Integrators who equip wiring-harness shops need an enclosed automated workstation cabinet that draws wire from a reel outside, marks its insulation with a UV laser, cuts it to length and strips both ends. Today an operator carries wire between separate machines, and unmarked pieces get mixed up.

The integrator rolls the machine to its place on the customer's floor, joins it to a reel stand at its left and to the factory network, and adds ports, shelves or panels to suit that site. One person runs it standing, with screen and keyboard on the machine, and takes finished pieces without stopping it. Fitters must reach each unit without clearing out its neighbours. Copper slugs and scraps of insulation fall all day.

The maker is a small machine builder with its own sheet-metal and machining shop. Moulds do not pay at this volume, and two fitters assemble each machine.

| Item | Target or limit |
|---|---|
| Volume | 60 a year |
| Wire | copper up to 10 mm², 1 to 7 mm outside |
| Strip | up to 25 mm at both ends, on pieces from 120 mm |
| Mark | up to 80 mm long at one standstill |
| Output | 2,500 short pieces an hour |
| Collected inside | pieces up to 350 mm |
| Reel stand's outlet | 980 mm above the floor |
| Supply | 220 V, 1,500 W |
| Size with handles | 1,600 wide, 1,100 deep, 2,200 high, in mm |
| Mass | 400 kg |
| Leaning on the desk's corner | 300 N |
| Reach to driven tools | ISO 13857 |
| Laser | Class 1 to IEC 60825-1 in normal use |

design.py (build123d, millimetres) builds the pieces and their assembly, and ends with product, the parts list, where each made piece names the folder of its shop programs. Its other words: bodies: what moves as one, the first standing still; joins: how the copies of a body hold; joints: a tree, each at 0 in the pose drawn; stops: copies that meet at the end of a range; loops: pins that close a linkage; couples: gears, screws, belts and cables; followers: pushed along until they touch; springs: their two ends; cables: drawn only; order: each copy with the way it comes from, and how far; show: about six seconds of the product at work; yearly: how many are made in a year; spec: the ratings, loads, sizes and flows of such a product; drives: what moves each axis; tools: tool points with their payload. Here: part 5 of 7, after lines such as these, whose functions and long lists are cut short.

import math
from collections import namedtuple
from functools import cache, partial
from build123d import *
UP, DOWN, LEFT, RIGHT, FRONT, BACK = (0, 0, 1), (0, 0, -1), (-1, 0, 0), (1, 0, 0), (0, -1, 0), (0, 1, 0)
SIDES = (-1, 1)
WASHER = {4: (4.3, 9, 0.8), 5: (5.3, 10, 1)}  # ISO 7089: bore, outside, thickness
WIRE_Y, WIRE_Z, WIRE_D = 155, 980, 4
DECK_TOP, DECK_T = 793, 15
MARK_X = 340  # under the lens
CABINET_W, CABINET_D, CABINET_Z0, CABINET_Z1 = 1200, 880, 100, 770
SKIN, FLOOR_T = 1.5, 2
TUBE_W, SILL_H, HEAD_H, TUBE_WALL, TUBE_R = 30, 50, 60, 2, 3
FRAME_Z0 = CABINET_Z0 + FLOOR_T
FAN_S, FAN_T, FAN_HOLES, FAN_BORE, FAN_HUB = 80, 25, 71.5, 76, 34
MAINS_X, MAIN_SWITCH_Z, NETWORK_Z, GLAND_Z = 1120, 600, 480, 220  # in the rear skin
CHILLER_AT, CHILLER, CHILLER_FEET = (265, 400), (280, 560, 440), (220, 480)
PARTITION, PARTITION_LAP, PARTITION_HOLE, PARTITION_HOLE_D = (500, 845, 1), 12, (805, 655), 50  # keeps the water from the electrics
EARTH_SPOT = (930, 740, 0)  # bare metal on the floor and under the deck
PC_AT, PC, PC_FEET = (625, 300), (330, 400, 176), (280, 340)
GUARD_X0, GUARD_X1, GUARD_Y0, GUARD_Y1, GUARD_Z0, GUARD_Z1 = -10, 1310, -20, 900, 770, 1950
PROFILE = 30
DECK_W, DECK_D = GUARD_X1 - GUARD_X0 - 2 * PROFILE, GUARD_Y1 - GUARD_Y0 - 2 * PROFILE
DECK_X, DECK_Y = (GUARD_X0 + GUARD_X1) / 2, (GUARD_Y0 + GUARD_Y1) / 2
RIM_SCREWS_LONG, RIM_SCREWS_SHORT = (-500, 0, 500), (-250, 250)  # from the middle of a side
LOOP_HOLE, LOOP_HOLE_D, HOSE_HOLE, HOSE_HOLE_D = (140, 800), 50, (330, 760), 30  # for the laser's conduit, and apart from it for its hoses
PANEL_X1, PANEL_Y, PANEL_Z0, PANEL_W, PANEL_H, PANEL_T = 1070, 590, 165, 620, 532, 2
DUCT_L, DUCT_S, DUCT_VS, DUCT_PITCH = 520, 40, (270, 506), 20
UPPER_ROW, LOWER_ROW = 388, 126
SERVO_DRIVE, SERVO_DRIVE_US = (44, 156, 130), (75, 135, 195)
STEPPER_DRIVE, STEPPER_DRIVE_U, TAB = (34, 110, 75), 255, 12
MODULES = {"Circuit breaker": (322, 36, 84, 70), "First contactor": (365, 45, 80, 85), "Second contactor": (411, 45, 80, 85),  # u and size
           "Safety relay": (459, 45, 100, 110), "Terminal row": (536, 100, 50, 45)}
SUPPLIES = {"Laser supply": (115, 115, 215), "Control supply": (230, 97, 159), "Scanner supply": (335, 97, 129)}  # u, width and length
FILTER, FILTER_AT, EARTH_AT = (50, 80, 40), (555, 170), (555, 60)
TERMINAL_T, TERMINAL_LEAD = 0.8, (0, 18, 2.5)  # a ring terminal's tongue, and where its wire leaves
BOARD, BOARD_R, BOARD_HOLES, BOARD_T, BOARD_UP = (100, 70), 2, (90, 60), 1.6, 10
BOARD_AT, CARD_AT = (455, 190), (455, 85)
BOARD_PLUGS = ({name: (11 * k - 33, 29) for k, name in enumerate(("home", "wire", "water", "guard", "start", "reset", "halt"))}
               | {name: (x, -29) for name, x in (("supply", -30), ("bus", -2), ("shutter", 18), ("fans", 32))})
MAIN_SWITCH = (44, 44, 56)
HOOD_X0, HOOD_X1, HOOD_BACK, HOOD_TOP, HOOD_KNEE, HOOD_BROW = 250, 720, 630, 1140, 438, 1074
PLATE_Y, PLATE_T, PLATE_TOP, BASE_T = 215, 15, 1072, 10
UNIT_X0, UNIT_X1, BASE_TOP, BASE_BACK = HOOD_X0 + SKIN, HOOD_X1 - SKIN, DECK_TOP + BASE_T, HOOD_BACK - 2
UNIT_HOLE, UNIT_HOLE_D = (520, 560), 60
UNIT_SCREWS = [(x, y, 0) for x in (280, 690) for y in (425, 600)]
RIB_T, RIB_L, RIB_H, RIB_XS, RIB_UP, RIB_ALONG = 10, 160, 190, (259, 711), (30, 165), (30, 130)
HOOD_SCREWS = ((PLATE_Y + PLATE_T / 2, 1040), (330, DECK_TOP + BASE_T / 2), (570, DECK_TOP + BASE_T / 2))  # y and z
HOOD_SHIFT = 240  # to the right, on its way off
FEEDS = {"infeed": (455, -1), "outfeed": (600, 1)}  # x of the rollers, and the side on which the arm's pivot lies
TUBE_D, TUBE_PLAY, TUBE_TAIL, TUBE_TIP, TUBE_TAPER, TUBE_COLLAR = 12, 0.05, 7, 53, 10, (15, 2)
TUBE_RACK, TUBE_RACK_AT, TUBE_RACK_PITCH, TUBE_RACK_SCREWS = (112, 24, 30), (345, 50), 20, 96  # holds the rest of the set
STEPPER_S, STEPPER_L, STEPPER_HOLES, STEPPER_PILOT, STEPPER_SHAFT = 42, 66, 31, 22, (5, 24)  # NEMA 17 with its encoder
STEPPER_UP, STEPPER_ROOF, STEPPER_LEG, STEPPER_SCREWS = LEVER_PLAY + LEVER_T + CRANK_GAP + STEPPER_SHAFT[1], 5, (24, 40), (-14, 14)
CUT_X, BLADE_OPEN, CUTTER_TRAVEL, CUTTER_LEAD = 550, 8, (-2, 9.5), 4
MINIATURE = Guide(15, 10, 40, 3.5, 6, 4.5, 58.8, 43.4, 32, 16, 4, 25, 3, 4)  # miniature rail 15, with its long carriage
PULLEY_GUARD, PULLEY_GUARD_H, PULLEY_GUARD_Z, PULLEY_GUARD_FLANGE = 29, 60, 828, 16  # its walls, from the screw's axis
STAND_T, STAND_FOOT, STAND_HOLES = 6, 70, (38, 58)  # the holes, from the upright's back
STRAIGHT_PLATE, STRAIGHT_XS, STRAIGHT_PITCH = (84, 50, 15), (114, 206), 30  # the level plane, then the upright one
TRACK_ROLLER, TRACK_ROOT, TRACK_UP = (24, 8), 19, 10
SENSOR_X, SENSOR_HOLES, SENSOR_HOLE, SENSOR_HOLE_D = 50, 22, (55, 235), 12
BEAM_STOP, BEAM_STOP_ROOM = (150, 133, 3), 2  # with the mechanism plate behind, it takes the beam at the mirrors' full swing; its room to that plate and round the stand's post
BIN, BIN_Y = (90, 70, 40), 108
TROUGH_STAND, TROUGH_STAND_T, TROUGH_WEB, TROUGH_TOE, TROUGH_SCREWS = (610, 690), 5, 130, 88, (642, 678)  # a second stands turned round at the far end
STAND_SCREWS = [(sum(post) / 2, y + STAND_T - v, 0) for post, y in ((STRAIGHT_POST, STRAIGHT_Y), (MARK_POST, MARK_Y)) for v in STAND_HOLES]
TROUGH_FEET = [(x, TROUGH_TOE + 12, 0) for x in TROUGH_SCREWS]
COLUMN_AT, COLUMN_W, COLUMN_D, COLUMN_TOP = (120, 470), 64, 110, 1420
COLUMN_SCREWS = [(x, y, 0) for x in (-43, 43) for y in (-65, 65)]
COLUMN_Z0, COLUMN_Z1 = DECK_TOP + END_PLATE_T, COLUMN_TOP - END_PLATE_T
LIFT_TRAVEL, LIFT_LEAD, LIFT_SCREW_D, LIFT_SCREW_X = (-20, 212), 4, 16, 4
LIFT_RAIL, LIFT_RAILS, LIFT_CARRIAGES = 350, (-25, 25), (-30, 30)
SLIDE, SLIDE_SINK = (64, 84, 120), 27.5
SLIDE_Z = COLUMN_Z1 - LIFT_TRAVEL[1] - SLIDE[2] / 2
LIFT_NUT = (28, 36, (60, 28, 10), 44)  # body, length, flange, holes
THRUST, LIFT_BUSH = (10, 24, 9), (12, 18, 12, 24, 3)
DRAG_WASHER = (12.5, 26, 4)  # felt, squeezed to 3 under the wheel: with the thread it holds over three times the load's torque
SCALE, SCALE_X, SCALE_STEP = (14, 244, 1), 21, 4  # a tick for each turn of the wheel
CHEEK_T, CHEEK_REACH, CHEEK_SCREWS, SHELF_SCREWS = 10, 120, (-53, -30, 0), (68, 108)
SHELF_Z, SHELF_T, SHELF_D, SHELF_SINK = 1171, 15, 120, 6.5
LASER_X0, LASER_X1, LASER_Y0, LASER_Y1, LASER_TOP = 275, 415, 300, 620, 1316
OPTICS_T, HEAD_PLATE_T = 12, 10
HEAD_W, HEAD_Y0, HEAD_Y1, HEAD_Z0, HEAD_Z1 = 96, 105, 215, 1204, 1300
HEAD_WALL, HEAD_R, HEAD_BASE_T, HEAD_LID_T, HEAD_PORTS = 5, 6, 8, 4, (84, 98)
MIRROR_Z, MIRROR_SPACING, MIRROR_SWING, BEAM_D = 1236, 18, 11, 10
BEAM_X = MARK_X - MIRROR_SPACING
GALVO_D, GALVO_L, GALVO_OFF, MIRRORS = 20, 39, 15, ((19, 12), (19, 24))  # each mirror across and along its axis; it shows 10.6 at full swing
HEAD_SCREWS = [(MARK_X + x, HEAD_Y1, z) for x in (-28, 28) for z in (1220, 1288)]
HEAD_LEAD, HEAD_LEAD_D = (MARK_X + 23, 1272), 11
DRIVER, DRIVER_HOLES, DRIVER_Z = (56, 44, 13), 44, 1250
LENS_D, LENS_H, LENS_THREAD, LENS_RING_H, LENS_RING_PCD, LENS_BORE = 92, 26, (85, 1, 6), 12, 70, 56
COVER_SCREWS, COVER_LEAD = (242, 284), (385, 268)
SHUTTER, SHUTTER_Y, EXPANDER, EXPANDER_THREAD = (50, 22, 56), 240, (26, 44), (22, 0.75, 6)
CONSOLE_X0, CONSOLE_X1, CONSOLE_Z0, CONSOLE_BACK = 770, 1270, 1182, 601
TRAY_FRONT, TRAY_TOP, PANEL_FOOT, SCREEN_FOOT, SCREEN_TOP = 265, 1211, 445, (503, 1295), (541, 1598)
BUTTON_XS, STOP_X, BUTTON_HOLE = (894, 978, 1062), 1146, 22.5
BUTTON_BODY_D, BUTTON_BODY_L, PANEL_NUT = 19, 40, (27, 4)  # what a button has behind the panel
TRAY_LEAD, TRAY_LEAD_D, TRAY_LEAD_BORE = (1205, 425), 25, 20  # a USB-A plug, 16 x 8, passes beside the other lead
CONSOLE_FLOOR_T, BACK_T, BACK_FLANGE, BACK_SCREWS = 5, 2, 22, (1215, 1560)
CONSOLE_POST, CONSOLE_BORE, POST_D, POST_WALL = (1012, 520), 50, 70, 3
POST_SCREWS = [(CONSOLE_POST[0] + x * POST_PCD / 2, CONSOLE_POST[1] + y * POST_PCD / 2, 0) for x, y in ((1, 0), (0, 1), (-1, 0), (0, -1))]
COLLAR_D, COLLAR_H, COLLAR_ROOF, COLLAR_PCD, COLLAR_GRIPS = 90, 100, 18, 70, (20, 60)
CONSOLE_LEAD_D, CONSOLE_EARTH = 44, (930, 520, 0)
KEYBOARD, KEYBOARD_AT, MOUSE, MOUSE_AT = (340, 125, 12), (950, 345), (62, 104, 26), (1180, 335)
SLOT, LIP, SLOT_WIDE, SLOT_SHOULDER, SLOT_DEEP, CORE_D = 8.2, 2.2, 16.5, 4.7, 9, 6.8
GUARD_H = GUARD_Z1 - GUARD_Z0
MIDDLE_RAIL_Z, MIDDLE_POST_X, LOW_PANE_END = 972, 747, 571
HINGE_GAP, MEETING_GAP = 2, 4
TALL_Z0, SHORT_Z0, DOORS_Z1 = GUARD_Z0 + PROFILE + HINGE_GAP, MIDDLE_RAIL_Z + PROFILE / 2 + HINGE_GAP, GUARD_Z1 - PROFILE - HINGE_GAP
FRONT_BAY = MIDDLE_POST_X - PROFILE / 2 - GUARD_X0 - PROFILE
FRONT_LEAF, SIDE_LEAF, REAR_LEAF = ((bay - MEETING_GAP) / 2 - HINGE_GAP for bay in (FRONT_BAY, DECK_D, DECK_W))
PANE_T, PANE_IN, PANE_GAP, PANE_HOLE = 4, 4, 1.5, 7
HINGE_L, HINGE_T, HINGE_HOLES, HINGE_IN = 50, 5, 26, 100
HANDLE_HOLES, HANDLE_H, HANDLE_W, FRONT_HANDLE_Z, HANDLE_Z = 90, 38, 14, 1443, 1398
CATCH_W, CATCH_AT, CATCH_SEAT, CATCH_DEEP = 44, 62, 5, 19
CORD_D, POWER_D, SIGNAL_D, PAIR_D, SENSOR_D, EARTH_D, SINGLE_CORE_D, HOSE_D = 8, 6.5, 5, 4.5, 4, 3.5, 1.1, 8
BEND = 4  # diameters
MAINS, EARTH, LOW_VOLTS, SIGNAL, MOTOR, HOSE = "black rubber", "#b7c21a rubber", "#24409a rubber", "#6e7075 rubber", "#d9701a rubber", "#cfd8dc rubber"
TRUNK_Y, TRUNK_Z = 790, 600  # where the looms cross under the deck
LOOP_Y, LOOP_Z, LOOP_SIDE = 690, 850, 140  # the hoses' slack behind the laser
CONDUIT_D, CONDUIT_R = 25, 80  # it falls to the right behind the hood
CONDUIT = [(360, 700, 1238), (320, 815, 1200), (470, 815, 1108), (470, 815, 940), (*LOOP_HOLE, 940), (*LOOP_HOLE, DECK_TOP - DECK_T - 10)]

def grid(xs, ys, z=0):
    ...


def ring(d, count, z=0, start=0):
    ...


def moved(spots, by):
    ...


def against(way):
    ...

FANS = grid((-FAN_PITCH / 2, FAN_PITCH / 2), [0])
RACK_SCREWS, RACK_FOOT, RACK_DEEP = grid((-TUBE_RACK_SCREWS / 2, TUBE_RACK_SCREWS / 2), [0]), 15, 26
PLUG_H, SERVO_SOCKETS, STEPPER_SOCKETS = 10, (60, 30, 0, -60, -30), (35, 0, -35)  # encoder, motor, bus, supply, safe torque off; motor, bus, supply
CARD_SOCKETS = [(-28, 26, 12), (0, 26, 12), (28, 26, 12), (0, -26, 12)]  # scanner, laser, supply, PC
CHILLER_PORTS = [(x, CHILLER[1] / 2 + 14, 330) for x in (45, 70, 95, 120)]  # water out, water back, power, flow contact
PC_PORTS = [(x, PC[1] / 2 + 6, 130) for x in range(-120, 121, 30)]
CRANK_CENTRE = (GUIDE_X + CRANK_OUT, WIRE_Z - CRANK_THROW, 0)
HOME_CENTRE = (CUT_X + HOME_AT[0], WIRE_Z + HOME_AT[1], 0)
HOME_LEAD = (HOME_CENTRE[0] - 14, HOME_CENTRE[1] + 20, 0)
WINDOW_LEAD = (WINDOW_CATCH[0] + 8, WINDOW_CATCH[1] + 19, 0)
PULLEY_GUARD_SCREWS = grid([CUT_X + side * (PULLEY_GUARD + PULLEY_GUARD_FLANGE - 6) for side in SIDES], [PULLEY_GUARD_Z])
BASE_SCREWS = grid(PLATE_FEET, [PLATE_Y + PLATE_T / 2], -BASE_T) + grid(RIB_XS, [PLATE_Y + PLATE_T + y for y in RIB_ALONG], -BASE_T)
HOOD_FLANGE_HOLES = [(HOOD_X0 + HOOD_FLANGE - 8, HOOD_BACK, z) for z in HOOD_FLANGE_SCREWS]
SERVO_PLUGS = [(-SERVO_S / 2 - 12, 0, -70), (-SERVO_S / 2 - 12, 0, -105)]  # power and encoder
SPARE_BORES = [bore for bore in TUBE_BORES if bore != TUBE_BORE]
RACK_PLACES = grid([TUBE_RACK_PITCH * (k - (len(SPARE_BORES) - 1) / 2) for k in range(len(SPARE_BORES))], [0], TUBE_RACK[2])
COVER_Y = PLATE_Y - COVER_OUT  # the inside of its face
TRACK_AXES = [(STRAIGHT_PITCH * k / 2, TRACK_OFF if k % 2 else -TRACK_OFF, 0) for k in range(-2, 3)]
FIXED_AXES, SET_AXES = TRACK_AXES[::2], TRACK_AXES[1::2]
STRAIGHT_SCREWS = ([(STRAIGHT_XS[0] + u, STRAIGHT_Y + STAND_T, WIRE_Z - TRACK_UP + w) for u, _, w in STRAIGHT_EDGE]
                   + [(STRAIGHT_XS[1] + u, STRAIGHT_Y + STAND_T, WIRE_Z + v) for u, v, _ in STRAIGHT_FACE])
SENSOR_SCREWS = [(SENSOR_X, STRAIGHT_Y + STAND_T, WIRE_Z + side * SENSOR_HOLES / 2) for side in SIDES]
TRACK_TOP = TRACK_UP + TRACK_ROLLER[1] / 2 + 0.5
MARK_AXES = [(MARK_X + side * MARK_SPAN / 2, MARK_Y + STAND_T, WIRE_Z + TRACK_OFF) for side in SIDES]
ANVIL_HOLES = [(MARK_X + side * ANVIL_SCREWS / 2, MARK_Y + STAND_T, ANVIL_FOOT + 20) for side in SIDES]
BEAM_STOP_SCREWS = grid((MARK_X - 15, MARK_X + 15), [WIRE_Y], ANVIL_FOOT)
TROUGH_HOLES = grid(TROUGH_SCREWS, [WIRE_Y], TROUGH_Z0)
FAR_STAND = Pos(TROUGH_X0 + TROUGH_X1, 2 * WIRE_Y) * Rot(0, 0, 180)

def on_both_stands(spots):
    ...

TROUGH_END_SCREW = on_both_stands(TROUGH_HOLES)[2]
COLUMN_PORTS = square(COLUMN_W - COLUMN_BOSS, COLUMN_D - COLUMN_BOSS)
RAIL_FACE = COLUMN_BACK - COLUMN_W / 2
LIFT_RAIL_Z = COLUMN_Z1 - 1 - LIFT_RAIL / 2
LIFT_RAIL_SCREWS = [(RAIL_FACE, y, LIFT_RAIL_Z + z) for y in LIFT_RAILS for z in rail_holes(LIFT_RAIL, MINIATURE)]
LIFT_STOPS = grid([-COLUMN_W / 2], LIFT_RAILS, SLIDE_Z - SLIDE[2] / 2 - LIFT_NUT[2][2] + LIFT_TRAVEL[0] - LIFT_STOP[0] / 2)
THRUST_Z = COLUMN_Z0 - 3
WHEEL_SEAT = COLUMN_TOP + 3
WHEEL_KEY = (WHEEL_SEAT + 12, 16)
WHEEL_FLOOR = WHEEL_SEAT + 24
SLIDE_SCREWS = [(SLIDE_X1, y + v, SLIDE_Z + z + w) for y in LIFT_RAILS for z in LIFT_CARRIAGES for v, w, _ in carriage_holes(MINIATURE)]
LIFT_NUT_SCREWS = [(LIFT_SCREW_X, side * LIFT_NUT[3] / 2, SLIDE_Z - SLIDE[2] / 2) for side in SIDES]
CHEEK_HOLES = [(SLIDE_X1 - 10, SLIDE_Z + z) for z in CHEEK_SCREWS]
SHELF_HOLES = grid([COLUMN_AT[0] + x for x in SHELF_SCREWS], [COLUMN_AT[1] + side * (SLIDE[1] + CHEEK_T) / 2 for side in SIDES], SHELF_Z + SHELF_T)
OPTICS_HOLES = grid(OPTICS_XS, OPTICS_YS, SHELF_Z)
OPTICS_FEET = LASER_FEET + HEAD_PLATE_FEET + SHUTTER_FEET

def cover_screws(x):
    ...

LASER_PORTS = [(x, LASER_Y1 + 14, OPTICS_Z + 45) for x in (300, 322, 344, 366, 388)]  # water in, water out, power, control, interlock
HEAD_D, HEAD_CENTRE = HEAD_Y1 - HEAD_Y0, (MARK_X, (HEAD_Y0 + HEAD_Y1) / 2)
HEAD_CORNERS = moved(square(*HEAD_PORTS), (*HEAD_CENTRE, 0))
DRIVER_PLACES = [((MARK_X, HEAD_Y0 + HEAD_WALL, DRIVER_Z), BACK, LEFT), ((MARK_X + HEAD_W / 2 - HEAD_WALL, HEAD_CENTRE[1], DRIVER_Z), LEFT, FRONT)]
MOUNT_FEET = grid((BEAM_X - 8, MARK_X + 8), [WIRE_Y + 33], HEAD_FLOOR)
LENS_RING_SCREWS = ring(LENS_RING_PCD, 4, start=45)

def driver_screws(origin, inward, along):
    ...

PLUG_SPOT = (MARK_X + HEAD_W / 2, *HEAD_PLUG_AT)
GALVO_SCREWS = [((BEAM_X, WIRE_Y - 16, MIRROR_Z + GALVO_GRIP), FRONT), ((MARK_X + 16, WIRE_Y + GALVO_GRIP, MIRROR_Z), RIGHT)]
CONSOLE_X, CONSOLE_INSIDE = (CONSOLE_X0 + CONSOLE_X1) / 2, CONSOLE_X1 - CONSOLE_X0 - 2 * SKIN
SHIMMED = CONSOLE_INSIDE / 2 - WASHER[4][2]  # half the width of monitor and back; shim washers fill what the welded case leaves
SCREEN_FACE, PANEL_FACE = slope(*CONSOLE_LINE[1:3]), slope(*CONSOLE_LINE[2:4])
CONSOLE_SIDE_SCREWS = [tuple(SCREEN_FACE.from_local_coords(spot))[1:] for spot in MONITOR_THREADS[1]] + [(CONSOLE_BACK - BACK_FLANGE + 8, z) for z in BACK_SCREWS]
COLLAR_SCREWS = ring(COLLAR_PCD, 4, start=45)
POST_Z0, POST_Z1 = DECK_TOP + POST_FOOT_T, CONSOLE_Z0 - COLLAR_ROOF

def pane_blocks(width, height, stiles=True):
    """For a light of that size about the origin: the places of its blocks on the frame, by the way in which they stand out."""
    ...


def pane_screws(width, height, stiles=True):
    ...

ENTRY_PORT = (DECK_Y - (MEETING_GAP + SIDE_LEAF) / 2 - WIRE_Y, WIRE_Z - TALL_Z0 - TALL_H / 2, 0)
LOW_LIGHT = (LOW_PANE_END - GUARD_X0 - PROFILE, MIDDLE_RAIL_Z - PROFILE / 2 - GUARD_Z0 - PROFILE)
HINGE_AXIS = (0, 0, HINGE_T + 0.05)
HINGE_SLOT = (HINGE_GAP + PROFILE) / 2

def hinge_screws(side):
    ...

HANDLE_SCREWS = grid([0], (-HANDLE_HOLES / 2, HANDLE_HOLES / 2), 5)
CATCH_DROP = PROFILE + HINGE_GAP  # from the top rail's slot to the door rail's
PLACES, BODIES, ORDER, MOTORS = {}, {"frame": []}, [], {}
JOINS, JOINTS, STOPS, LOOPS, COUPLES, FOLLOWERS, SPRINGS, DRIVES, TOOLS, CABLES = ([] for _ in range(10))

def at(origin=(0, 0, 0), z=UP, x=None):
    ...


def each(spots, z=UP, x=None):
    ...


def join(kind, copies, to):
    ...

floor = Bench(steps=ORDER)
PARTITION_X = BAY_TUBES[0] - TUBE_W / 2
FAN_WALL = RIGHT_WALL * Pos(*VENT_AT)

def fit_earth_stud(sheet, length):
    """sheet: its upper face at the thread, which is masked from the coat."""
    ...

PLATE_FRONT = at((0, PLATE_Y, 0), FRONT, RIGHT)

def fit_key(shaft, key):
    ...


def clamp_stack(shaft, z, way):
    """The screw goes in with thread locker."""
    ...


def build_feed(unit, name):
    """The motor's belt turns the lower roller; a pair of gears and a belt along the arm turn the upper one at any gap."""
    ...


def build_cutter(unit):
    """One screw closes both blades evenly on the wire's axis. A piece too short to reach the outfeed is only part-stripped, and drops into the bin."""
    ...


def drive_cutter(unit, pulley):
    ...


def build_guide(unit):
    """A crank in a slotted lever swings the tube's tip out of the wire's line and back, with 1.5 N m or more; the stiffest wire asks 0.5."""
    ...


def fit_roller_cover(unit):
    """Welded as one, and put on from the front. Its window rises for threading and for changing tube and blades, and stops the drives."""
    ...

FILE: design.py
def build_unit():
    unit = floor.aside()
    face = unit.on(PLATE_FRONT)
    face.fit("Mechanism plate")
    pulley = build_cutter(unit)
    build_guide(unit)
    for name in FEEDS:
        build_feed(unit, name)
    unit.fit("Rib", each(grid(RIB_XS, [PLATE_Y + PLATE_T], BASE_TOP), RIGHT, BACK), BACK, 40)
    face.screws("Cap", 5, 20, grid(RIB_XS, [BASE_TOP + z for z in RIB_UP], -5.5))
    unit.fit("Unit base", Pos(0, 0, BASE_TOP), DOWN, 30)
    unit.screws("Cap", 5, 16, moved(BASE_SCREWS, (0, 0, BASE_TOP + 5.5)), DOWN)
    drive_cutter(unit, pulley)
    guard = unit.aside(Pos(CUT_X, PLATE_Y, PULLEY_GUARD_Z))
    right = guard.fit("Pulley guard")
    join("weld", guard.fit("Pulley guard", Rot(0, 180, 0), LEFT, 20), right)
    unit.bring("pulley guard", guard, FRONT, 80)
    face.screws("Button", 4, 10, moved(PULLEY_GUARD_SCREWS, (0, 0, SKIN)))
    fit_roller_cover(unit)
    side = unit.aside()
    wall = side.fit("Left hood side")
    join("weld", side.fit("Weld nut", each(moved(HOOD_FLANGE_HOLES, (0, -2 * SKIN, 0)), FRONT), FRONT, 10), wall)
    unit.bring("left hood side", side, LEFT, 40)
    unit.screws("Button", 4, 10, [(HOOD_X0, y, z) for y, z in HOOD_SCREWS], LEFT)
    floor.bring("cut-and-strip unit", unit, UP, 60)
    floor.screws("Cap", 6, 20, moved(UNIT_SCREWS, (0, 0, BASE_TOP)))
    join("snap", floor.fit("Unit grommet", Pos(*UNIT_HOLE, DECK_TOP), UP, 20), "Unit base-1")


def fit_hood():
    """The left side stays. The rest is lifted a little, moved to the right until it clears the laser's conduit and hoses, and drawn out through the rear doors."""
    hood = floor.aside()
    wrap = hood.fit("Hood")
    join("weld", hood.fit("Hood side", at((UNIT_X1, 0, 0), RIGHT, BACK), RIGHT, 20), wrap)
    floor.bring("hood", hood, path=[(0, 0, 20), (HOOD_SHIFT, 0, 0), (0, HOOD_BACK - PLATE_Y + 10, 0)])
    floor.screws("Button", 4, 10, [(HOOD_X1, y, z) for y, z in HOOD_SCREWS], RIGHT)
    floor.screws("Button", 4, 8, HOOD_FLANGE_HOLES, BACK)


def build_marking_guide():
    guide = floor.aside()
    guide.fit("Marking stand")
    guide.fit("Marking anvil", Location(), BACK, 30)
    guide.screws("Cap", 5, 16, moved(ANVIL_HOLES, (0, -STAND_T, 0)), FRONT)
    guide.fit("Beam stop", Location(), DOWN, 20)
    guide.screws("Button", 4, 12, moved(BEAM_STOP_SCREWS, (0, 0, -BEAM_STOP[2])), DOWN)
    for k, axis in enumerate(MARK_AXES, 1):  # set down on the wire in their slots, they stand here as tightened, with no joint
        body, stud = f"marking roller {k}", guide.on(at(axis, BACK, RIGHT))
        stud.step([stud.set("Straightener hub"), stud.set("Straightener roller", body=body)], UP, 20)
        stud.screws("Hexagon", 5, 30, [(0, 0, TRACK_TOP)])
        for piece, z in (("Washer M5", 0), ("Nut M5", WASHER[5][2])):
            stud.fit(piece, at((0, 0, -STAND_T - z), DOWN), DOWN, 15)
        stud.joint("hinge", body, body, (0, 0, 0), UP)
    floor.bring("marking guide", guide, FRONT, 220)


def fit_line():
    build_marking_guide()
    for piece in ("Straightener stand", "Trough stand"):
        floor.fit(piece, Location(), FRONT, 200)
    floor.fit("Trough stand", FAR_STAND, UP, 20)
    floor.screws("Cap", 6, 16, moved(STAND_SCREWS, (0, 0, DECK_TOP + STAND_T)))
    floor.screws("Cap", 6, 16, moved(on_both_stands(TROUGH_FEET), (0, 0, DECK_TOP + TROUGH_STAND_T)))
    planes = {"level": Pos(STRAIGHT_XS[0], WIRE_Y, WIRE_Z - TRACK_UP), "upright": at((STRAIGHT_XS[1], WIRE_Y + TRACK_UP, WIRE_Z), FRONT, RIGHT)}
    for name, place in planes.items():
        group = floor.aside(place)
        group.fit("Straightener plate")
        for k, axis in enumerate(TRACK_AXES, 1):
            body = f"{name} straightener roller {k}"
            group.step([group.set("Straightener hub", Pos(axis)), group.set("Straightener roller", Pos(axis), body)], UP, 20)
            group.joint("hinge", body, body, axis, UP)
        group.screws("Cap", 5, 25, moved(FIXED_AXES, (0, 0, TRACK_TOP)))
        # These two are slid in their slots to suit the wire, and stand here as tightened, with no joint
        group.screws("Cap", 5, 40, moved(SET_AXES, (0, 0, TRACK_TOP)))
        for piece, z in (("Washer M5", 0), ("Nut M5", WASHER[5][2])):
            group.fit(piece, each(moved(SET_AXES, (0, 0, -STRAIGHT_PLATE[2] - z)), DOWN), DOWN, 15)
        floor.bring(f"{name} straightener", group, FRONT, 100)
    floor.fit("Wire sensor", Pos(SENSOR_X, WIRE_Y, WIRE_Z), FRONT, 60)
    floor.screws("Cap", 5, 16, STRAIGHT_SCREWS + SENSOR_SCREWS, BACK)
    floor.fit("Trough", Location(), RIGHT, 200)
    floor.fit("Trough end", Location(), UP, 80)
    heads = [(x, y, z + SKIN * (2 if (x, y, z) == TROUGH_END_SCREW else 1)) for x, y, z in on_both_stands(TROUGH_HOLES)]
    floor.fit("Button screw M5x8", each(heads), UP, 90)
    bench = floor.on(Pos(*TUBE_RACK_AT, DECK_TOP))
    rack = bench.fit("Tube rack", Location(), UP, 40)
    bench.screws("Cap", 4, 25, moved(RACK_SCREWS, (0, 0, RACK_FOOT)))
    for bore, spot in zip(SPARE_BORES, moved(RACK_PLACES, (0, 0, TUBE_TIP - RACK_DEEP))):
        join("rests", bench.fit(f"Guide tube {bore:g}", at(spot, DOWN), UP, 40), rack)
    join("rests", floor.fit("Slug bin", at((CUT_X, BIN_Y, DECK_TOP), DOWN, RIGHT), FRONT, 100), "Deck-1")


def build_scan_head(lift):
    head = lift.aside()
    head.fit("Galvo mount")
    seats = [("first mirror", "First mirror", at((BEAM_X, WIRE_Y, MIRROR_Z), UP, (1, -1, 0)), UP), ("second mirror", "Second mirror", at((MARK_X, WIRE_Y, MIRROR_Z), BACK, (1, 0, -1)), BACK)]
    for (body, piece, place, way), (spot, out) in zip(seats, GALVO_SCREWS):
        case, rotor = head.set("Galvo case", place), head.set(piece, place, body)
        head.step([case, rotor], way, 60)
        head.screws("Set", 4, 6, moved([spot], [-0.01 * v for v in out]), out)
        head.on(place).joint("hinge", body, body, (0, 0, 0), UP, range=[-MIRROR_SWING, MIRROR_SWING])
        DRIVES.append({"joint": body, "by": [case, rotor], "rated": 0.02, "peak": 0.06, "speed": 2000})
    head.fit("Scan base", Location(), DOWN, 20)
    head.screws("Countersunk", 4, 16, moved(MOUNT_FEET, (0, 0, -HEAD_BASE_T)), DOWN)
    shell = head.aside()
    housing = shell.fit("Scan housing")
    join("snap", shell.fit("Head plug", at(PLUG_SPOT, RIGHT), RIGHT, 10), housing)
    for origin, inward, along in DRIVER_PLACES:
        shell.fit("Galvo driver", at(origin, inward, along), UP, 80)
        shell.screws("Countersunk", 3, 8, driver_screws(origin, inward, along), against(inward))
    head.bring("scan housing", shell, UP, 100)
    head.screws("Countersunk", 4, 16, moved(HEAD_CORNERS, (0, 0, HEAD_Z0)), DOWN)
    head.fit("Scan lid", Location(), UP, 20)
    head.screws("Countersunk", 4, 12, moved(HEAD_CORNERS, (0, 0, HEAD_Z1)))
    under = head.on(Pos(MARK_X, WIRE_Y, HEAD_Z0))
    under.fit("Lens ring", Location(), DOWN, 20)
    under.screws("Countersunk", 3, 10, moved(LENS_RING_SCREWS, (0, 0, -3)), DOWN)
    under.fit("F-theta lens", Pos(0, 0, -LENS_RING_H), DOWN, 20)
    head.fit("Head plate", Location(), BACK, 20)
    head.screws("Cap", 4, 16, moved(HEAD_SCREWS, (0, HEAD_PLATE_T, 0)), BACK)
    return head


def build_marker():
    marker = floor.aside()
    column, wheel = marker.on(Pos(*COLUMN_AT)), "focus wheel"
    body, axis = column.on(body="lift"), column.on(Pos(LIFT_SCREW_X, 0, 0))
    profile = column.fit("Column")
    join("glue", column.fit("Height scale", at((SCALE_X, -COLUMN_D / 2, SLIDE_Z - SLIDE[2] / 2), FRONT, RIGHT), FRONT, 10), profile)
    column.fit("Lift rail", each([(RAIL_FACE, y, LIFT_RAIL_Z) for y in LIFT_RAILS], RIGHT, UP), RIGHT, 70)
    column.screws("Cap", 3, 12, moved(LIFT_RAIL_SCREWS, (MINIATURE.rail_h - MINIATURE.sink, 0, 0)), RIGHT)
    stops = column.fit("Lift stop", each(LIFT_STOPS, RIGHT), RIGHT, 20)
    join("press", stops, profile)
    body.fit("Lift carriage", each([(RAIL_FACE, y, SLIDE_Z + z) for y in LIFT_RAILS for z in LIFT_CARRIAGES], RIGHT, UP), UP, 360)
    slide = body.fit("Lift slide", Location(), RIGHT, 60)
    body.screws("Cap", 3, 40, moved(SLIDE_SCREWS, (-SLIDE_SINK, 0, 0)), RIGHT)
    nut = body.fit("Lift nut", at((LIFT_SCREW_X, 0, SLIDE_Z - SLIDE[2] / 2), DOWN, BACK), RIGHT, 60)
    body.screws("Cap", 5, 20, moved(LIFT_NUT_SCREWS, (0, 0, -LIFT_NUT[2][2])), DOWN)
    # The thrust bearing comes apart: each washer is pressed home on the bench, and they meet as the foot goes on
    spindle, base = axis.aside(body=wheel), column.aside()
    screw = spindle.fit("Lift screw", Rot(0, 0, 90))
    join("press", spindle.fit("Thrust shaft washer", Pos(0, 0, THRUST_Z), DOWN, 20), screw)
    column.bring("lift screw", spindle, DOWN, 680)  # turned up through its nut
    foot = base.fit("Column foot", Pos(0, 0, COLUMN_Z0))
    join("press", base.fit("Thrust housing washer", Pos(LIFT_SCREW_X, 0, THRUST_Z), UP, 10), foot)
    column.bring("column foot", base, DOWN, 20)
    column.screws("Cap", 6, 20, moved(COLUMN_PORTS, (0, 0, DECK_TOP + 6.5)), DOWN)
    group = column.aside()
    cap = group.fit("Column cap", Pos(0, 0, COLUMN_TOP))
    join("press", group.fit("Lift bush", at((LIFT_SCREW_X, 0, COLUMN_Z1 + LIFT_BUSH[4]), DOWN), DOWN, 20), cap)
    column.bring("column cap", group, UP, 60)
    column.screws("Cap", 6, 20, moved(COLUMN_PORTS, (0, 0, COLUMN_TOP - 6.5)))
    axis.fit("Drag washer", Pos(0, 0, (COLUMN_TOP + WHEEL_SEAT - DRAG_WASHER[2]) / 2), UP, 40)
    crank = axis.on(Rot(0, 0, 90), wheel)
    fit_key(crank, WHEEL_KEY)
    crank.fit("Handwheel", Location(), UP, 40)
    clamp_stack(crank, WHEEL_FLOOR, UP)
    for side in SIDES:
        body.fit("Lift cheek", at((0, side * (SLIDE[1] + CHEEK_T) / 2, 0), FRONT, RIGHT), (0, side, 0), 30)
        body.screws("Cap", 5, 20, [(x, side * (SLIDE[1] / 2 + CHEEK_T), z) for x, z in CHEEK_HOLES], (0, side, 0))

    lift = marker.on(body="lift")
    lift.fit("Laser shelf", Location(), UP, 30)
    lift.screws("Cap", 5, 20, moved(SHELF_HOLES, (0, 0, -SHELF_SINK)))
    lift.fit("Optical plate", Location(), UP, 30)
    lift.screws("Cap", 6, 20, moved(OPTICS_HOLES, (0, 0, SHELF_SINK)), DOWN)
    lift.fit("UV laser", Location(), UP, 30)
    lift.fit("Beam expander", at((BEAM_X, LASER_Y0, MIRROR_Z), FRONT), FRONT, 20)
    lift.fit("Shutter", Location(), UP, 80)
    lift.bring("scan head", build_scan_head(lift), UP, 140)
    lift.screws("Cap", 5, 16, moved(OPTICS_FEET, (0, 0, 5.5 - OPTICS_T)), DOWN)
    cover = lift.fit("Beam cover", Location(), UP, 140)
    lift.screws("Button", 4, 10, cover_screws(LASER_X0 - SKIN), LEFT)
    lift.screws("Button", 4, 10, cover_screws(LASER_X1 + SKIN), RIGHT)
    join("snap", lift.fit("Cover grommet", Pos(*COVER_LEAD, LASER_TOP + 0.5), UP, 10), cover)
    floor.bring("marker", marker, UP, 400)
    floor.screws("Cap", 8, 25, moved(COLUMN_SCREWS, (*COLUMN_AT, COLUMN_Z0)))

    axis.joint("slide", "focus lift", "lift", (0, 0, SLIDE_Z), UP, range=list(LIFT_TRAVEL), holds_by=[nut, screw])
    axis.joint("hinge", wheel, wheel, (0, 0, COLUMN_TOP), UP)
    COUPLES.append({"follows": wheel, "drive": "focus lift", "ratio": -360 / LIFT_LEAD, "between": [screw, nut], "unit": True})
    STOPS.append({"joint": "focus lift", "at": LIFT_TRAVEL[0], "between": [nut, stops[0]]})
    STOPS.append({"joint": "focus lift", "at": LIFT_TRAVEL[1], "between": [slide, cap]})


def build_console():
    post = floor.aside(Pos(*CONSOLE_POST))
    foot = post.fit("Post foot", Pos(0, 0, DECK_TOP))
    join("weld", post.fit("Console post", Pos(0, 0, POST_Z0), UP, 20), foot)
    floor.bring("console post", post, UP, 30)
    floor.screws("Cap", 6, 20, moved(POST_SCREWS, (0, 0, POST_Z0)))
    console = floor.aside()
    shell, sheet = console.fit("Console shell"), console.fit("Console floor", Pos(0, 0, CONSOLE_Z0), DOWN, 20)
    join("weld", sheet, shell)
    for x, way in ((CONSOLE_X0, LEFT), (CONSOLE_X1 - SKIN, RIGHT)):
        join("weld", [shell, sheet], console.fit("Console side", at((x, 0, 0), RIGHT, BACK), way, 20))
    collar = console.on(Pos(*CONSOLE_POST, CONSOLE_Z0))
    collar.fit("Post collar", Location(), DOWN, 20)
    collar.screws("Cap", 6, 16, moved(COLLAR_SCREWS, (0, 0, CONSOLE_FLOOR_T)))
    for head, x in zip(("Start button", "Reset button", "Halt button", "Emergency stop"), (*BUTTON_XS, STOP_X)):
        hole = console.on(PANEL_FACE.location * Pos(x - CONSOLE_X, 0, 0))
        hole.fit(head, Location(), UP, BUTTON_BODY_L + 5)
        hole.fit("Panel nut", Location(), DOWN, BUTTON_BODY_L)
    join("snap", console.fit("Tray grommet", Pos(*TRAY_LEAD, TRAY_TOP - SKIN), UP, 10), shell)
    join("snap", console.fit("Post grommet", Pos(*CONSOLE_POST, CONSOLE_Z0), UP, 10), sheet)
    fit_earth_stud(console.on(Pos(CONSOLE_EARTH) * Pos(0, 0, CONSOLE_Z0 + CONSOLE_FLOOR_T)), 6)
    screen, back = console.aside(), console.aside()
    screen.fit("Monitor", SCREEN_FACE.location)
    cover = back.fit("Console back")
    for side in SIDES:
        spots, way = [(CONSOLE_X + side * SHIMMED, y, z) for y, z in CONSOLE_SIDE_SCREWS], (side, 0, 0)
        join("weld", back.fit("Weld nut", each(moved(spots[2:], (-side * BACK_T, 0, 0)), against(way)), against(way), 10), cover)
        screen.fit("Shim washer", each(spots[:2], way), way, 10)
        back.fit("Shim washer", each(spots[2:], way), way, 10)
    console.bring("monitor", screen, BACK, 110)
    console.bring("console back", back, BACK, 40)
    for x, way in ((CONSOLE_X0, LEFT), (CONSOLE_X1, RIGHT)):
        console.screws("Button", 4, 8, [(x, y, z) for y, z in CONSOLE_SIDE_SCREWS], way)
    floor.bring("console", console, UP, 120)
    floor.screws("Set", 8, 10, [(CONSOLE_POST[0], CONSOLE_POST[1] + POST_D / 2 + 10, CONSOLE_Z0 - COLLAR_H + z) for z in COLLAR_GRIPS], BACK)
    for piece, spot in (("Keyboard", KEYBOARD_AT), ("Mouse", MOUSE_AT)):
        join("rests", floor.fit(piece, Pos(*spot, TRAY_TOP), UP, 30), shell)


def wall_place(centre, out):
    """A wall of the guard from outside: x across from that point, y the height above the floor, z out."""
    return at((*centre, 0), out, (-out[1], out[0], 0))


# name, place, leaf width, the doors' lower edge, handle height
GUARD_WALLS = [("Front", wall_place((GUARD_X0 + PROFILE + FRONT_BAY / 2, GUARD_Y0), FRONT), FRONT_LEAF, SHORT_Z0, FRONT_HANDLE_Z),
               ("Left", wall_place((GUARD_X0, DECK_Y), LEFT), SIDE_LEAF, TALL_Z0, HANDLE_Z),
               ("Right", wall_place((GUARD_X1, DECK_Y), RIGHT), SIDE_LEAF, TALL_Z0, HANDLE_Z),
               ("Rear", wall_place((DECK_X, GUARD_Y1), BACK), REAR_LEAF, TALL_Z0, HANDLE_Z)]
LOW_LIGHT_AT = wall_place((GUARD_X0 + PROFILE + LOW_LIGHT[0] / 2, GUARD_Y0), FRONT) * Pos(0, GUARD_Z0 + PROFILE + LOW_LIGHT[1] / 2, 0)


def slide_in_blocks(bench, spots, way, frame, travel):
    """Pane blocks are turned a quarter into the slot, and wedge there; here they slide in from the profile's end"""
    along = (way[1], -way[0], 0)
    places = each(moved(spots, (0, 0, -PROFILE / 2)), way, against(along))
    join("clamp", bench.fit("Pane block", places, along, travel), frame)


def end_screw(bench, end, way):
    """Draws the profile whose end lies there against the one that stands on that side."""
    bench.fit("Button screw M8x20", at(moved([end], [LIP * v for v in way])[0], way), way, 60)


def build_guard_frame():
    half = PROFILE / 2
    xs, ys, low, high = (GUARD_X0 + half, GUARD_X1 - half), (GUARD_Y0 + half, GUARD_Y1 - half), GUARD_Z0 + half, GUARD_Z1 - half
    x0, x1, y0, y1 = GUARD_X0 + PROFILE, GUARD_X1 - PROFILE, GUARD_Y0 + PROFILE, GUARD_Y1 - PROFILE
    low_light, low_blocks = floor.on(LOW_LIGHT_AT), pane_blocks(*LOW_LIGHT, stiles=False)
    for side, x, y in zip(SIDES, xs, ys):
        rail = floor.fit("Long deck rail", at((x0, y, low), RIGHT, BACK), (0, side, 0), 50)
        floor.screws("Button", 8, 45, grid([DECK_X + u for u in RIM_SCREWS_LONG], [y + side * half], low), (0, side, 0))
        if side < 0:
            slide_in_blocks(low_light, low_blocks[BACK], BACK, rail, DECK_W)
        floor.fit("Short deck rail", at((x, y0, low), BACK, RIGHT), (side, 0, 0), 50)
        floor.screws("Button", 8, 45, grid([x + side * half], [DECK_Y + v for v in RIM_SCREWS_SHORT], low), (side, 0, 0))

    def rail_with_nuts(piece, place, wall, name):
        rail = floor.aside()
        rail.fit(piece, place)
        rail.on(wall).fit("Slot nut", each(grid((-CATCH_AT, CATCH_AT), [high], -PROFILE), DOWN, RIGHT), RIGHT, DECK_W)
        floor.bring(name, rail, UP, 60)

    def screw_ends(start, end, way):
        end_screw(floor, start, against(way))
        end_screw(floor, end, way)

    for piece, x, y, way in (("Left", xs[0], ys[0], RIGHT), ("Right", xs[1], ys[0], BACK), ("Rear", xs[1], ys[1], LEFT), ("Rear", xs[0], ys[1], FRONT)):
        floor.fit(f"{piece} guard post", at((x, y, GUARD_Z0), UP, way), UP, 60)
    middle = floor.aside()
    rail = middle.fit("Front guard rail", at((x0, ys[0], MIDDLE_RAIL_Z), RIGHT, UP))
    slide_in_blocks(middle.on(LOW_LIGHT_AT), low_blocks[FRONT], FRONT, rail, DECK_W)
    middle.fit("Middle guard post", Pos(MIDDLE_POST_X, ys[0], MIDDLE_RAIL_Z + half), UP, 30)
    end_screw(middle, (MIDDLE_POST_X, ys[0], MIDDLE_RAIL_Z + half), DOWN)
    floor.bring("middle rail", middle, FRONT, 60)
    screw_ends((x0, ys[0], MIDDLE_RAIL_Z), (x1, ys[0], MIDDLE_RAIL_Z), RIGHT)
    for _, wall, leaf, bottom, _ in GUARD_WALLS:
        reach = MEETING_GAP / 2 + leaf + HINGE_GAP + half
        floor.on(wall).fit("Double slot nut", each(grid((-reach, reach), (bottom + HINGE_IN, DOORS_Z1 - HINGE_IN)), UP, BACK), BACK, GUARD_H)
    tops = [("Front guard rail", at((x0, ys[0], high), RIGHT, DOWN)), *[("Side guard rail", at((x, y0, high), BACK, UP)) for x in xs], ("Rear guard rail", at((x0, ys[1], high), RIGHT, UP))]
    for (piece, place), (name, wall, *_) in zip(tops, GUARD_WALLS):
        rail_with_nuts(piece, place, wall, f"{name.lower()} top rail")
    end_screw(floor, (MIDDLE_POST_X, ys[0], high - half), UP)
    for z in (low, high):
        for x, y in zip(xs, ys):
            screw_ends((x0, y, z), (x1, y, z), RIGHT)
            screw_ends((x, y0, z), (x, y1, z), BACK)
    low_light.fit("Low pane", Pos(0, 0, -PANE_IN), UP, 30)
    low_light.screws("Button", 5, 12, moved(pane_screws(*LOW_LIGHT, stiles=False), (0, 0, -PANE_IN)))

def hang_guard_door(name, wall, leaf, bottom, handle_z, hand):
    """hand: 1 for the door at the right as seen from outside, -1 at the left."""
    height, half = DOORS_Z1 - bottom, PROFILE / 2
    middle, light = (hand * (MEETING_GAP + leaf) / 2, bottom + height / 2), (leaf - 2 * PROFILE, height - 2 * PROFILE)
    body = f"{name.lower()} guard door {1 if hand < 0 else 2}"
    kind, stile = "Side" if name in ("Left", "Right") else name, "Short stile" if name == "Front" else "Tall stile"
    jamb = floor.on(wall * Pos(*middle))
    door, blocks = jamb.aside(body=body), pane_blocks(*light)
    hinges = grid([hand * (leaf + HINGE_GAP) / 2], (HINGE_IN - height / 2, height / 2 - HINGE_IN))
    handle = (-hand * (leaf / 2 - half), handle_z - middle[1], 0)
    strike = (hand * CATCH_AT - middle[0], height / 2 - half, -PROFILE)
    for side in SIDES:
        bar = door.aside()
        copy = bar.fit(stile, at((side * (leaf / 2 - half), -height / 2, -half), BACK, (-side, 0, 0)))
        slide_in_blocks(bar, blocks[(-side, 0, 0)], (-side, 0, 0), copy, height)
        if side == hand:
            bar.fit("Double slot nut", each(moved(hinges, (-hand * HINGE_SLOT, 0, 0)), UP, BACK), BACK, height)
        else:
            bar.fit("Slot nut", each(moved(HANDLE_SCREWS, moved([handle], (0, 0, -5))[0]), UP, BACK), BACK, height)
        door.bring(f"{body} stile {side}", bar, (side, 0, 0), 40)
        for end in SIDES:
            if side < 0:
                bar = door.aside()
                copy = bar.fit(f"{kind} door rail", at((-light[0] / 2, end * (height / 2 - half), -half), RIGHT, BACK))
                slide_in_blocks(bar, blocks[(0, -end, 0)], (0, -end, 0), copy, leaf)
                if end > 0:
                    bar.fit("Slot nut", at(strike, DOWN, RIGHT), RIGHT, leaf)
                door.bring(f"{body} rail {end}", bar, RIGHT, 40)
            end_screw(door, (side * light[0] / 2, end * (height / 2 - half), -half), (side, 0, 0))
    entry = (name, hand) == ("Left", 1)
    pane = door.fit("Entry pane" if entry else f"{kind} pane", Pos(0, 0, -PANE_IN), UP, 30)
    if entry:
        join("glue", door.fit("Entry eyelet", Pos(ENTRY_PORT) * Pos(0, 0, -PANE_IN), UP, 15), pane)
    door.screws("Button", 5, 12, moved(pane_screws(*light), (0, 0, -PANE_IN)))
    door.fit("Pull handle", Pos(handle), UP, 20)
    door.screws("Cap", 5, 12, moved(HANDLE_SCREWS, handle))
    plate_copy = door.fit("Catch strike", at(strike, DOWN, RIGHT), DOWN, 20)
    door.screws("Countersunk", 5, 12, moved([strike], (0, 0, -CATCH_SEAT)), DOWN)

    seat = moved([strike], (0, CATCH_DROP, 0))[0]
    catch = jamb.fit("Door catch", at(seat, DOWN, LEFT), DOWN, 30)
    jamb.screws("Cap", 5, 12, moved([seat], (0, 0, -CATCH_SEAT)), DOWN)
    jamb.bring(body, door, UP, 80)
    for spot in hinges:
        hinge = jamb.on(at(spot, UP, (hand, 0, 0)))
        hinge.step([hinge.set("Hinge frame leaf"), hinge.set("Hinge door leaf", body=body)], UP, 20)
        hinge.screws("Countersunk", 5, 12, hinge_screws(1))
        hinge.on(body=body).screws("Countersunk", 5, 12, hinge_screws(-1))
    jamb.joint("hinge", body, body, moved(hinges, HINGE_AXIS)[0], (0, hand, 0), range=[0, 180], holds_by=[plate_copy, catch])
    STOPS.append({"joint": body, "at": 0, "between": [plate_copy, catch]})


# ---------------------------------------------------------------- cables


def cable(d, finish, corners, lifted=0):
    """Straight runs with round bends; a fourth number is that bend's radius. lifted: how many of the corners, from the first, ride on the focus lift."""
    spots, radii = [Vector(corner[:3]) for corner in corners], [corner[3] if len(corner) > 3 else BEND * d for corner in corners]
    ways = [(b - a).normalized() for a, b in zip(spots, spots[1:])]
    runs = [(b - a).length / (1 if k in (0, len(ways) - 1) else 2.02) for k, (a, b) in enumerate(zip(spots, spots[1:]))]
    through = [(0, spots[0], ways[0])]
    for k, (before, after) in enumerate(zip(ways, ways[1:]), 1):
        back = min(radii[k] * math.tan(math.radians(before.get_angle(after)) / 2), 0.98 * runs[k - 1], 0.98 * runs[k])
        through += [(k, spots[k] - before * back, before), (k, spots[k] + after * back, after)][:2 if back > 0.1 else 1]
    through.append((len(ways), spots[-1], ways[-1]))
    CABLES.append({"d": d, "finish": finish, "through": [["lift" if k < lifted else "frame", [round(v, 2) for v in spot], [round(v, 4) for v in way]] for k, spot, way in through]})


def as_cores(*finishes):
    """The last cable has no sheath: its cores run side by side."""
    through = CABLES.pop()["through"]
    for k, finish in enumerate(finishes):
        aside = 0.75 * SINGLE_CORE_D * (k - (len(finishes) - 1) / 2)
        CABLES.append({"d": SINGLE_CORE_D, "finish": finish, "through": [[body, [round(v + aside, 2) for v in spot], way] for body, spot, way in through]})


def on_panel(u, v, out):
    return (PANEL_X1 - u, PANEL_Y + out, PANEL_Z0 + v)


def module_port(name, way, side):
    """A terminal of a rail module, in its upper (1) or lower (-1) row."""
    u, width, height, depth = MODULES[name]
    return on_panel(u + width * ((way + 0.5) / int(width // 10) - 0.5), UPPER_ROW + side * 0.375 * height, depth - 19)


terminals, relay = partial(module_port, "Terminal row"), partial(module_port, "Safety relay")


def supply_port(name, way):
    u, _, length = SUPPLIES[name]
    return on_panel(u + 9.5 * (way - 3), LOWER_ROW + length / 2 - 8, 14)


def servo_port(drive, socket, aside=0):
    return on_panel(SERVO_DRIVE_US[drive], UPPER_ROW + SERVO_SOCKETS[socket] + aside, SERVO_DRIVE[2] + PLUG_H)


def stepper_port(socket):
    return on_panel(STEPPER_DRIVE_U, UPPER_ROW + STEPPER_SOCKETS[socket], STEPPER_DRIVE[2] + PLUG_H)


def board_port(name):
    return on_panel(*moved([BOARD_PLUGS[name]], BOARD_AT)[0], BOARD_UP + BOARD_T)


def card_port(socket):
    return on_panel(*moved([CARD_SOCKETS[socket]], (*CARD_AT, BOARD_UP))[0])


def duct_lead(d, finish, start, end, duct=0):
    """Between two terminals on the electrical plate, by way of a duct; each lead takes the next place in it."""
    lane = len(CABLES)
    z, floor_y = PANEL_Z0 + DUCT_VS[duct] + 5.5 * (lane % 5 - 2), PANEL_Y + 8 + 5 * (lane % 3)

    def drop(x, y, height):
        clear = max(y + (BEND + 1) * d, floor_y + 2 * BEND * d + 20)
        return [(x, y, height), (x, clear, height), (x, clear, z), (x, floor_y, z)]

    cable(d, finish, drop(*start) + drop(*end)[::-1])


def jumper(d, finish, start, end):
    """A short loop between two neighbours on the electrical plate."""
    out = max(start[1], end[1]) + 6 * d
    cable(d, finish, [start, (start[0], out, start[2]), (end[0], out, end[2]), end])


def to_panel(d, finish, corners, port, lifted=0):
    """From a place under the deck to a socket of the electrical plate: through the partition from the water's side, else over the plate's top."""
    (x, y, _), lane = corners[-1][:3], len(CABLES)
    if x < PARTITION_X:
        trunk, level, _ = next(PARTITION_PLACES)
        across = [(x, y, level), (x, trunk, level) if trunk - y > 2 * BEND * d else (PARTITION_X - 60, trunk, level)]
    else:
        trunk, level = TRUNK_Y + 8 * (lane % 4), PANEL_Z0 + PANEL_H + 10 + 5 * (lane % 7)
        across = [(x, y, level)]
    cable(d, finish, [*corners, *across, (port[0], trunk, level), (port[0], trunk, port[2]), port], lifted)


def to_port(d, finish, corners, port):
    """The same, to a port at the back of the PC."""
    (x, y, _), level, behind = corners[-1], TRUNK_Z + 9 * (len(CABLES) % 10), port[1] + (BEND + 1) * d
    cable(d, finish, [*corners, (x, y, level), (port[0], behind, level), (port[0], behind, port[2]), port])


def in_hole(centre, d, count, z=DECK_TOP - DECK_T):
    """Places side by side in a hole of the deck."""
    return iter(moved(ring(d, count), (*centre, z)))


PARTITION_PLACES = iter(moved(ring(PARTITION_HOLE_D - 20, 9), (*PARTITION_HOLE, 0)))


def wire_panel():
    first, second = partial(module_port, "First contactor"), partial(module_port, "Second contactor")
    filter_in, filter_out = (on_panel(FILTER_AT[0], FILTER_AT[1] + v, FILTER[2] + PLUG_H) for v in (25, -25))
    switch_y, breaker = CABINET_D - MAIN_SWITCH[2], module_port("Circuit breaker", 0, 1)
    cable(CORD_D, MAINS, [(MAINS_X, CABINET_D + 200, CORD_D / 2), (MAINS_X, CABINET_D + 70, CORD_D / 2), (MAINS_X, CABINET_D + 70, GLAND_Z),
                          (MAINS_X, switch_y - 50, GLAND_Z), (MAINS_X, switch_y - 50, MAIN_SWITCH_Z - 12), (MAINS_X, switch_y, MAIN_SWITCH_Z - 12)])
    cable(POWER_D, MAINS, [(MAINS_X, switch_y, MAIN_SWITCH_Z + 12), (MAINS_X, TRUNK_Y - 20, MAIN_SWITCH_Z + 12), (breaker[0], TRUNK_Y - 20, breaker[2]), breaker])
    duct_lead(POWER_D, MAINS, module_port("Circuit breaker", 0, -1), filter_in)
    duct_lead(POWER_D, MAINS, filter_out, terminals(0, -1))
    earth, stud = terminals(9, -1), on_panel(*moved([TERMINAL_LEAD], (*EARTH_AT, 0))[0])
    cable(EARTH_D, EARTH, [stud, moved([stud], (0, 0, 16))[0], moved([stud], (0, 110, 16))[0], (earth[0], stud[1] + 110, earth[2]), earth])
    for port, z, out in ((terminals(8, -1), FRAME_Z0 + TERMINAL_LEAD[2], 2), (terminals(9, 1), DECK_TOP - DECK_T - TERMINAL_LEAD[2], 2.3)):
        start, (x, y, _) = moved(grid([0], (TERMINAL_LEAD[1], out * TERMINAL_LEAD[1]), z), EARTH_SPOT)
        cable(EARTH_D, EARTH, [start, (x, y, z), (x, y, port[2]), (port[0], y, port[2]), port])
    for way, name in enumerate(("Control supply", "Laser supply"), 1):
        duct_lead(POWER_D, MAINS, terminals(way, -1), supply_port(name, 0))
    for way, port in ((4, relay(0, -1)), (5, board_port("supply"))):
        duct_lead(PAIR_D, LOW_VOLTS, supply_port("Control supply", way), port)

    # All that moves is fed through both contactors in series
    duct_lead(POWER_D, MAINS, terminals(0, 1), first(0, 1), 1)
    jumper(POWER_D, MAINS, first(0, -1), second(0, -1))
    for drive in range(len(SERVO_DRIVE_US)):
        duct_lead(POWER_D, MAINS, second(0, 1), servo_port(drive, 3), 1)
    duct_lead(POWER_D, MAINS, second(0, 1), supply_port("Scanner supply", 0))
    duct_lead(PAIR_D, LOW_VOLTS, supply_port("Scanner supply", 6), card_port(2))
    duct_lead(PAIR_D, LOW_VOLTS, supply_port("Control supply", 6), first(1, -1))
    jumper(PAIR_D, LOW_VOLTS, first(1, 1), second(1, 1))
    duct_lead(PAIR_D, LOW_VOLTS, second(1, -1), stepper_port(2))
    for contactor in (first, second):  # its coil, and its mirror contact back to the relay
        duct_lead(PAIR_D, LOW_VOLTS, relay(1, 1), contactor(3, 1), 1)
        duct_lead(SENSOR_D, SIGNAL, contactor(3, -1), relay(1, -1))
    for drive in range(len(SERVO_DRIVE_US)):
        duct_lead(SENSOR_D, SIGNAL, relay(2, 1), servo_port(drive, 4), 1)
    jumper(PAIR_D, LOW_VOLTS, relay(2, -1), board_port("guard"))
    jumper(SENSOR_D, LOW_VOLTS, board_port("shutter"), relay(3, -1))

    for k in range(len(SERVO_DRIVE_US)):
        jumper(SIGNAL_D, SIGNAL, servo_port(k, 2, 5), servo_port(k + 1, 2, -5) if k < 2 else stepper_port(1))
    for k, fan in enumerate(FANS):
        (x, y, z), port, trunk = (FAN_WALL * Pos(fan) * Pos(FAN_S / 2 - 4, FAN_S / 2 - 12, -FAN_T)).position, board_port("fans"), TRUNK_Y + 5 * k
        x1 = x - 80 - 5 * k
        cable(SENSOR_D, LOW_VOLTS, [(x, y, z), (x1, y, z), (x1, trunk, z), (port[0], trunk, z), (port[0], trunk, port[2]), port])

    pc, chiller = moved(PC_PORTS, (*PC_AT, FRAME_Z0)), moved(CHILLER_PORTS, (*CHILLER_AT, FRAME_Z0))
    for d, finish, (x, y, z), port in ((POWER_D, MAINS, pc[8], terminals(3, -1)), (SIGNAL_D, SIGNAL, pc[0], servo_port(0, 2, -5)), (SIGNAL_D, SIGNAL, pc[7], card_port(3)), (SIGNAL_D, SIGNAL, pc[6], board_port("bus")),
                                       (POWER_D, MAINS, chiller[2], terminals(4, -1)), (SENSOR_D, SIGNAL, chiller[3], board_port("water"))):
        to_panel(d, finish, [(x, y, z), (x, y + (BEND + 1) * d, z)], port)
    x, y, z = pc[5]
    cable(SIGNAL_D, SIGNAL, [(x, y, z), (x, y + 50, z), (MAINS_X - 15, y + 50, NETWORK_Z), (MAINS_X - 15, CABINET_D - 110, NETWORK_Z), (MAINS_X, CABINET_D - 75, NETWORK_Z), (MAINS_X, CABINET_D - BUTTON_BODY_L, NETWORK_Z)])
    return pc, chiller


def wire_unit():
    places, low = in_hole(UNIT_HOLE, UNIT_HOLE_D - 20, 9), BASE_TOP + 30
    for drive, (name, motor) in enumerate(MOTORS.items()):
        for plug, (d, finish, socket) in zip(SERVO_PLUGS, ((POWER_D, MOTOR, 1), (SIGNAL_D, SIGNAL, 0))):
            start, (x, y, z) = motor.point(plug), next(places)
            out = motor.point(moved([plug], (-(24 if socket else 34), 0, 0))[0])
            back = [] if name == "cutter" else [(out[0], UNIT_HOLE[1] - 90, low)]
            to_panel(d, finish, [start, out, *back, (x, y, out[2] if name == "cutter" else low), (x, y, z)], servo_port(drive, socket))
    (u, w, _), (x, y, z) = WINDOW_LEAD, next(places)
    to_panel(SENSOR_D, SIGNAL, [(u, COVER_Y + CATCH_DEEP, w), (u, y - 60, w), (x, y, w), (x, y, z)], relay(0, 1))
    start, (x, y, z) = (CRANK_CENTRE[0], PLATE_Y + PLATE_T + STEPPER_UP + STEPPER_L, CRANK_CENTRE[1]), next(places)
    to_panel(POWER_D, MOTOR, [start, (start[0], start[1] + 100, start[2]), (x, y, start[2]), (x, y, z)], stepper_port(0))
    (u, w), (x, y, z) = moved([HOME_CENTRE[:2]], (-4.5, 10))[0], next(places)
    to_panel(2, SIGNAL, [(u, PLATE_Y - 3, w), (u, PLATE_Y - 11, w), (HOME_LEAD[0], PLATE_Y - 11, HOME_LEAD[1]), (HOME_LEAD[0], y - 60, HOME_LEAD[1]), (x, y, HOME_LEAD[1]), (x, y, z)], board_port("home"))
    as_cores(LOW_VOLTS, SIGNAL, MAINS)
    start = (SENSOR_X, WIRE_Y + 10, WIRE_Z - 17)
    to_panel(SENSOR_D, SIGNAL, [start, (*start[:2], DECK_TOP + 30), (*SENSOR_HOLE, DECK_TOP + 30), (*SENSOR_HOLE, DECK_TOP - DECK_T)], board_port("wire"))


def wire_marker(chiller):
    for k, ((u, v, w), (x, y, z), end) in enumerate(zip(LASER_PORTS, in_hole(HOSE_HOLE, HOSE_D + 4, 2), chiller[:2])):
        low, side = LOOP_Z + 12 * k, u + LOOP_SIDE  # a loop that pays out as the lift rises
        behind = end[1] + (k + 1) * (BEND + 1) * HOSE_D  # under the deck they slant to their ports, one behind the other
        fall = [(x, y, CABINET_Z1 - HEAD_H), (end[0], behind, TRUNK_Z), (end[0], behind, end[2]), end]
        cable(HOSE_D, HOSE, [(u, v, w), (u, LOOP_Y, w), (u, LOOP_Y, low), (side, LOOP_Y, low), (side, y, low), (x, y, low), (x, y, z), *fall], 2)
    cable(CONDUIT_D, MAINS, [(*corner, CONDUIT_R) for corner in CONDUIT], 2)
    lanes = iter(ring(CONDUIT_D / 2 - 2, 5))

    def in_conduit(d, finish, corners, port):
        u, v, _ = next(lanes)
        inside = moved(CONDUIT, (u, v, (u + v) / 2))
        mouth = Vector(inside[0]) - (Vector(inside[1]) - Vector(inside[0])).normalized() * 20
        to_panel(d, finish, [*corners, tuple(mouth), *[(*corner, CONDUIT_R) for corner in inside[1:-1]], inside[-1]], port, len(corners) + 2)

    for (x, y, z), d, finish, port in zip(LASER_PORTS[2:], (CORD_D, SIGNAL_D, SENSOR_D), (LOW_VOLTS, SIGNAL, SIGNAL), (supply_port("Laser supply", 6), card_port(1), relay(3, 1))):
        in_conduit(d, finish, [(x, y, z), (x, y + 20, z)], port)
    (u, v), (x, z), level = COVER_LEAD, HEAD_LEAD, DRIVER_Z + DRIVER[1] / 2 - 6.5
    side, front, middle = MARK_X + HEAD_W / 2 - HEAD_WALL - 10, HEAD_Y0 + HEAD_WALL + 10, HEAD_CENTRE[1]

    def over_laser(x, z):
        return [(x, v + 60, z), (x, LASER_Y1 + 22, z), (x, LASER_Y1 + 22, CONDUIT[0][2] + 22)]

    head = [(side, middle + 8, level), (side, middle + 20, level), (x, HEAD_Y1 - 14, z), (x, HEAD_Y1 + 18, z), (u - 3, v, z), (u - 3, v, LASER_TOP + 22)]
    in_conduit(SIGNAL_D, SIGNAL, head + over_laser(u - 14, LASER_TOP + 22), card_port(0))
    shutter = [(BEAM_X + SHUTTER[0] / 2, SHUTTER_Y, MIRROR_Z), (u + 4, SHUTTER_Y, MIRROR_Z), (u + 4, v, MIRROR_Z), (u + 4, v, LASER_TOP + 16)]
    in_conduit(SENSOR_D, LOW_VOLTS, shutter + over_laser(u - 4, LASER_TOP + 16), relay(3, -1))
    first, second = MIRROR_Z + GALVO_OFF + GALVO_L - 5, WIRE_Y + GALVO_OFF + GALVO_L - 5
    for corners in ([(side, middle - 8, level), (side, front, level), (MARK_X + 8, front, level)],
                    [(MARK_X - 8, front, level), (BEAM_X - 21, front, level), (BEAM_X - 21, WIRE_Y, first), (BEAM_X - GALVO_D / 2, WIRE_Y, first)],
                    [(side + 3.4, middle + 18, DRIVER_Z + 4), (MARK_X + 22, middle + 18, DRIVER_Z + 4), (MARK_X + 22, second, MIRROR_Z), (MARK_X + GALVO_D / 2, second, MIRROR_Z)]):
        cable(2.5, SIGNAL, corners, len(corners))
        as_cores(LOW_VOLTS, SIGNAL)
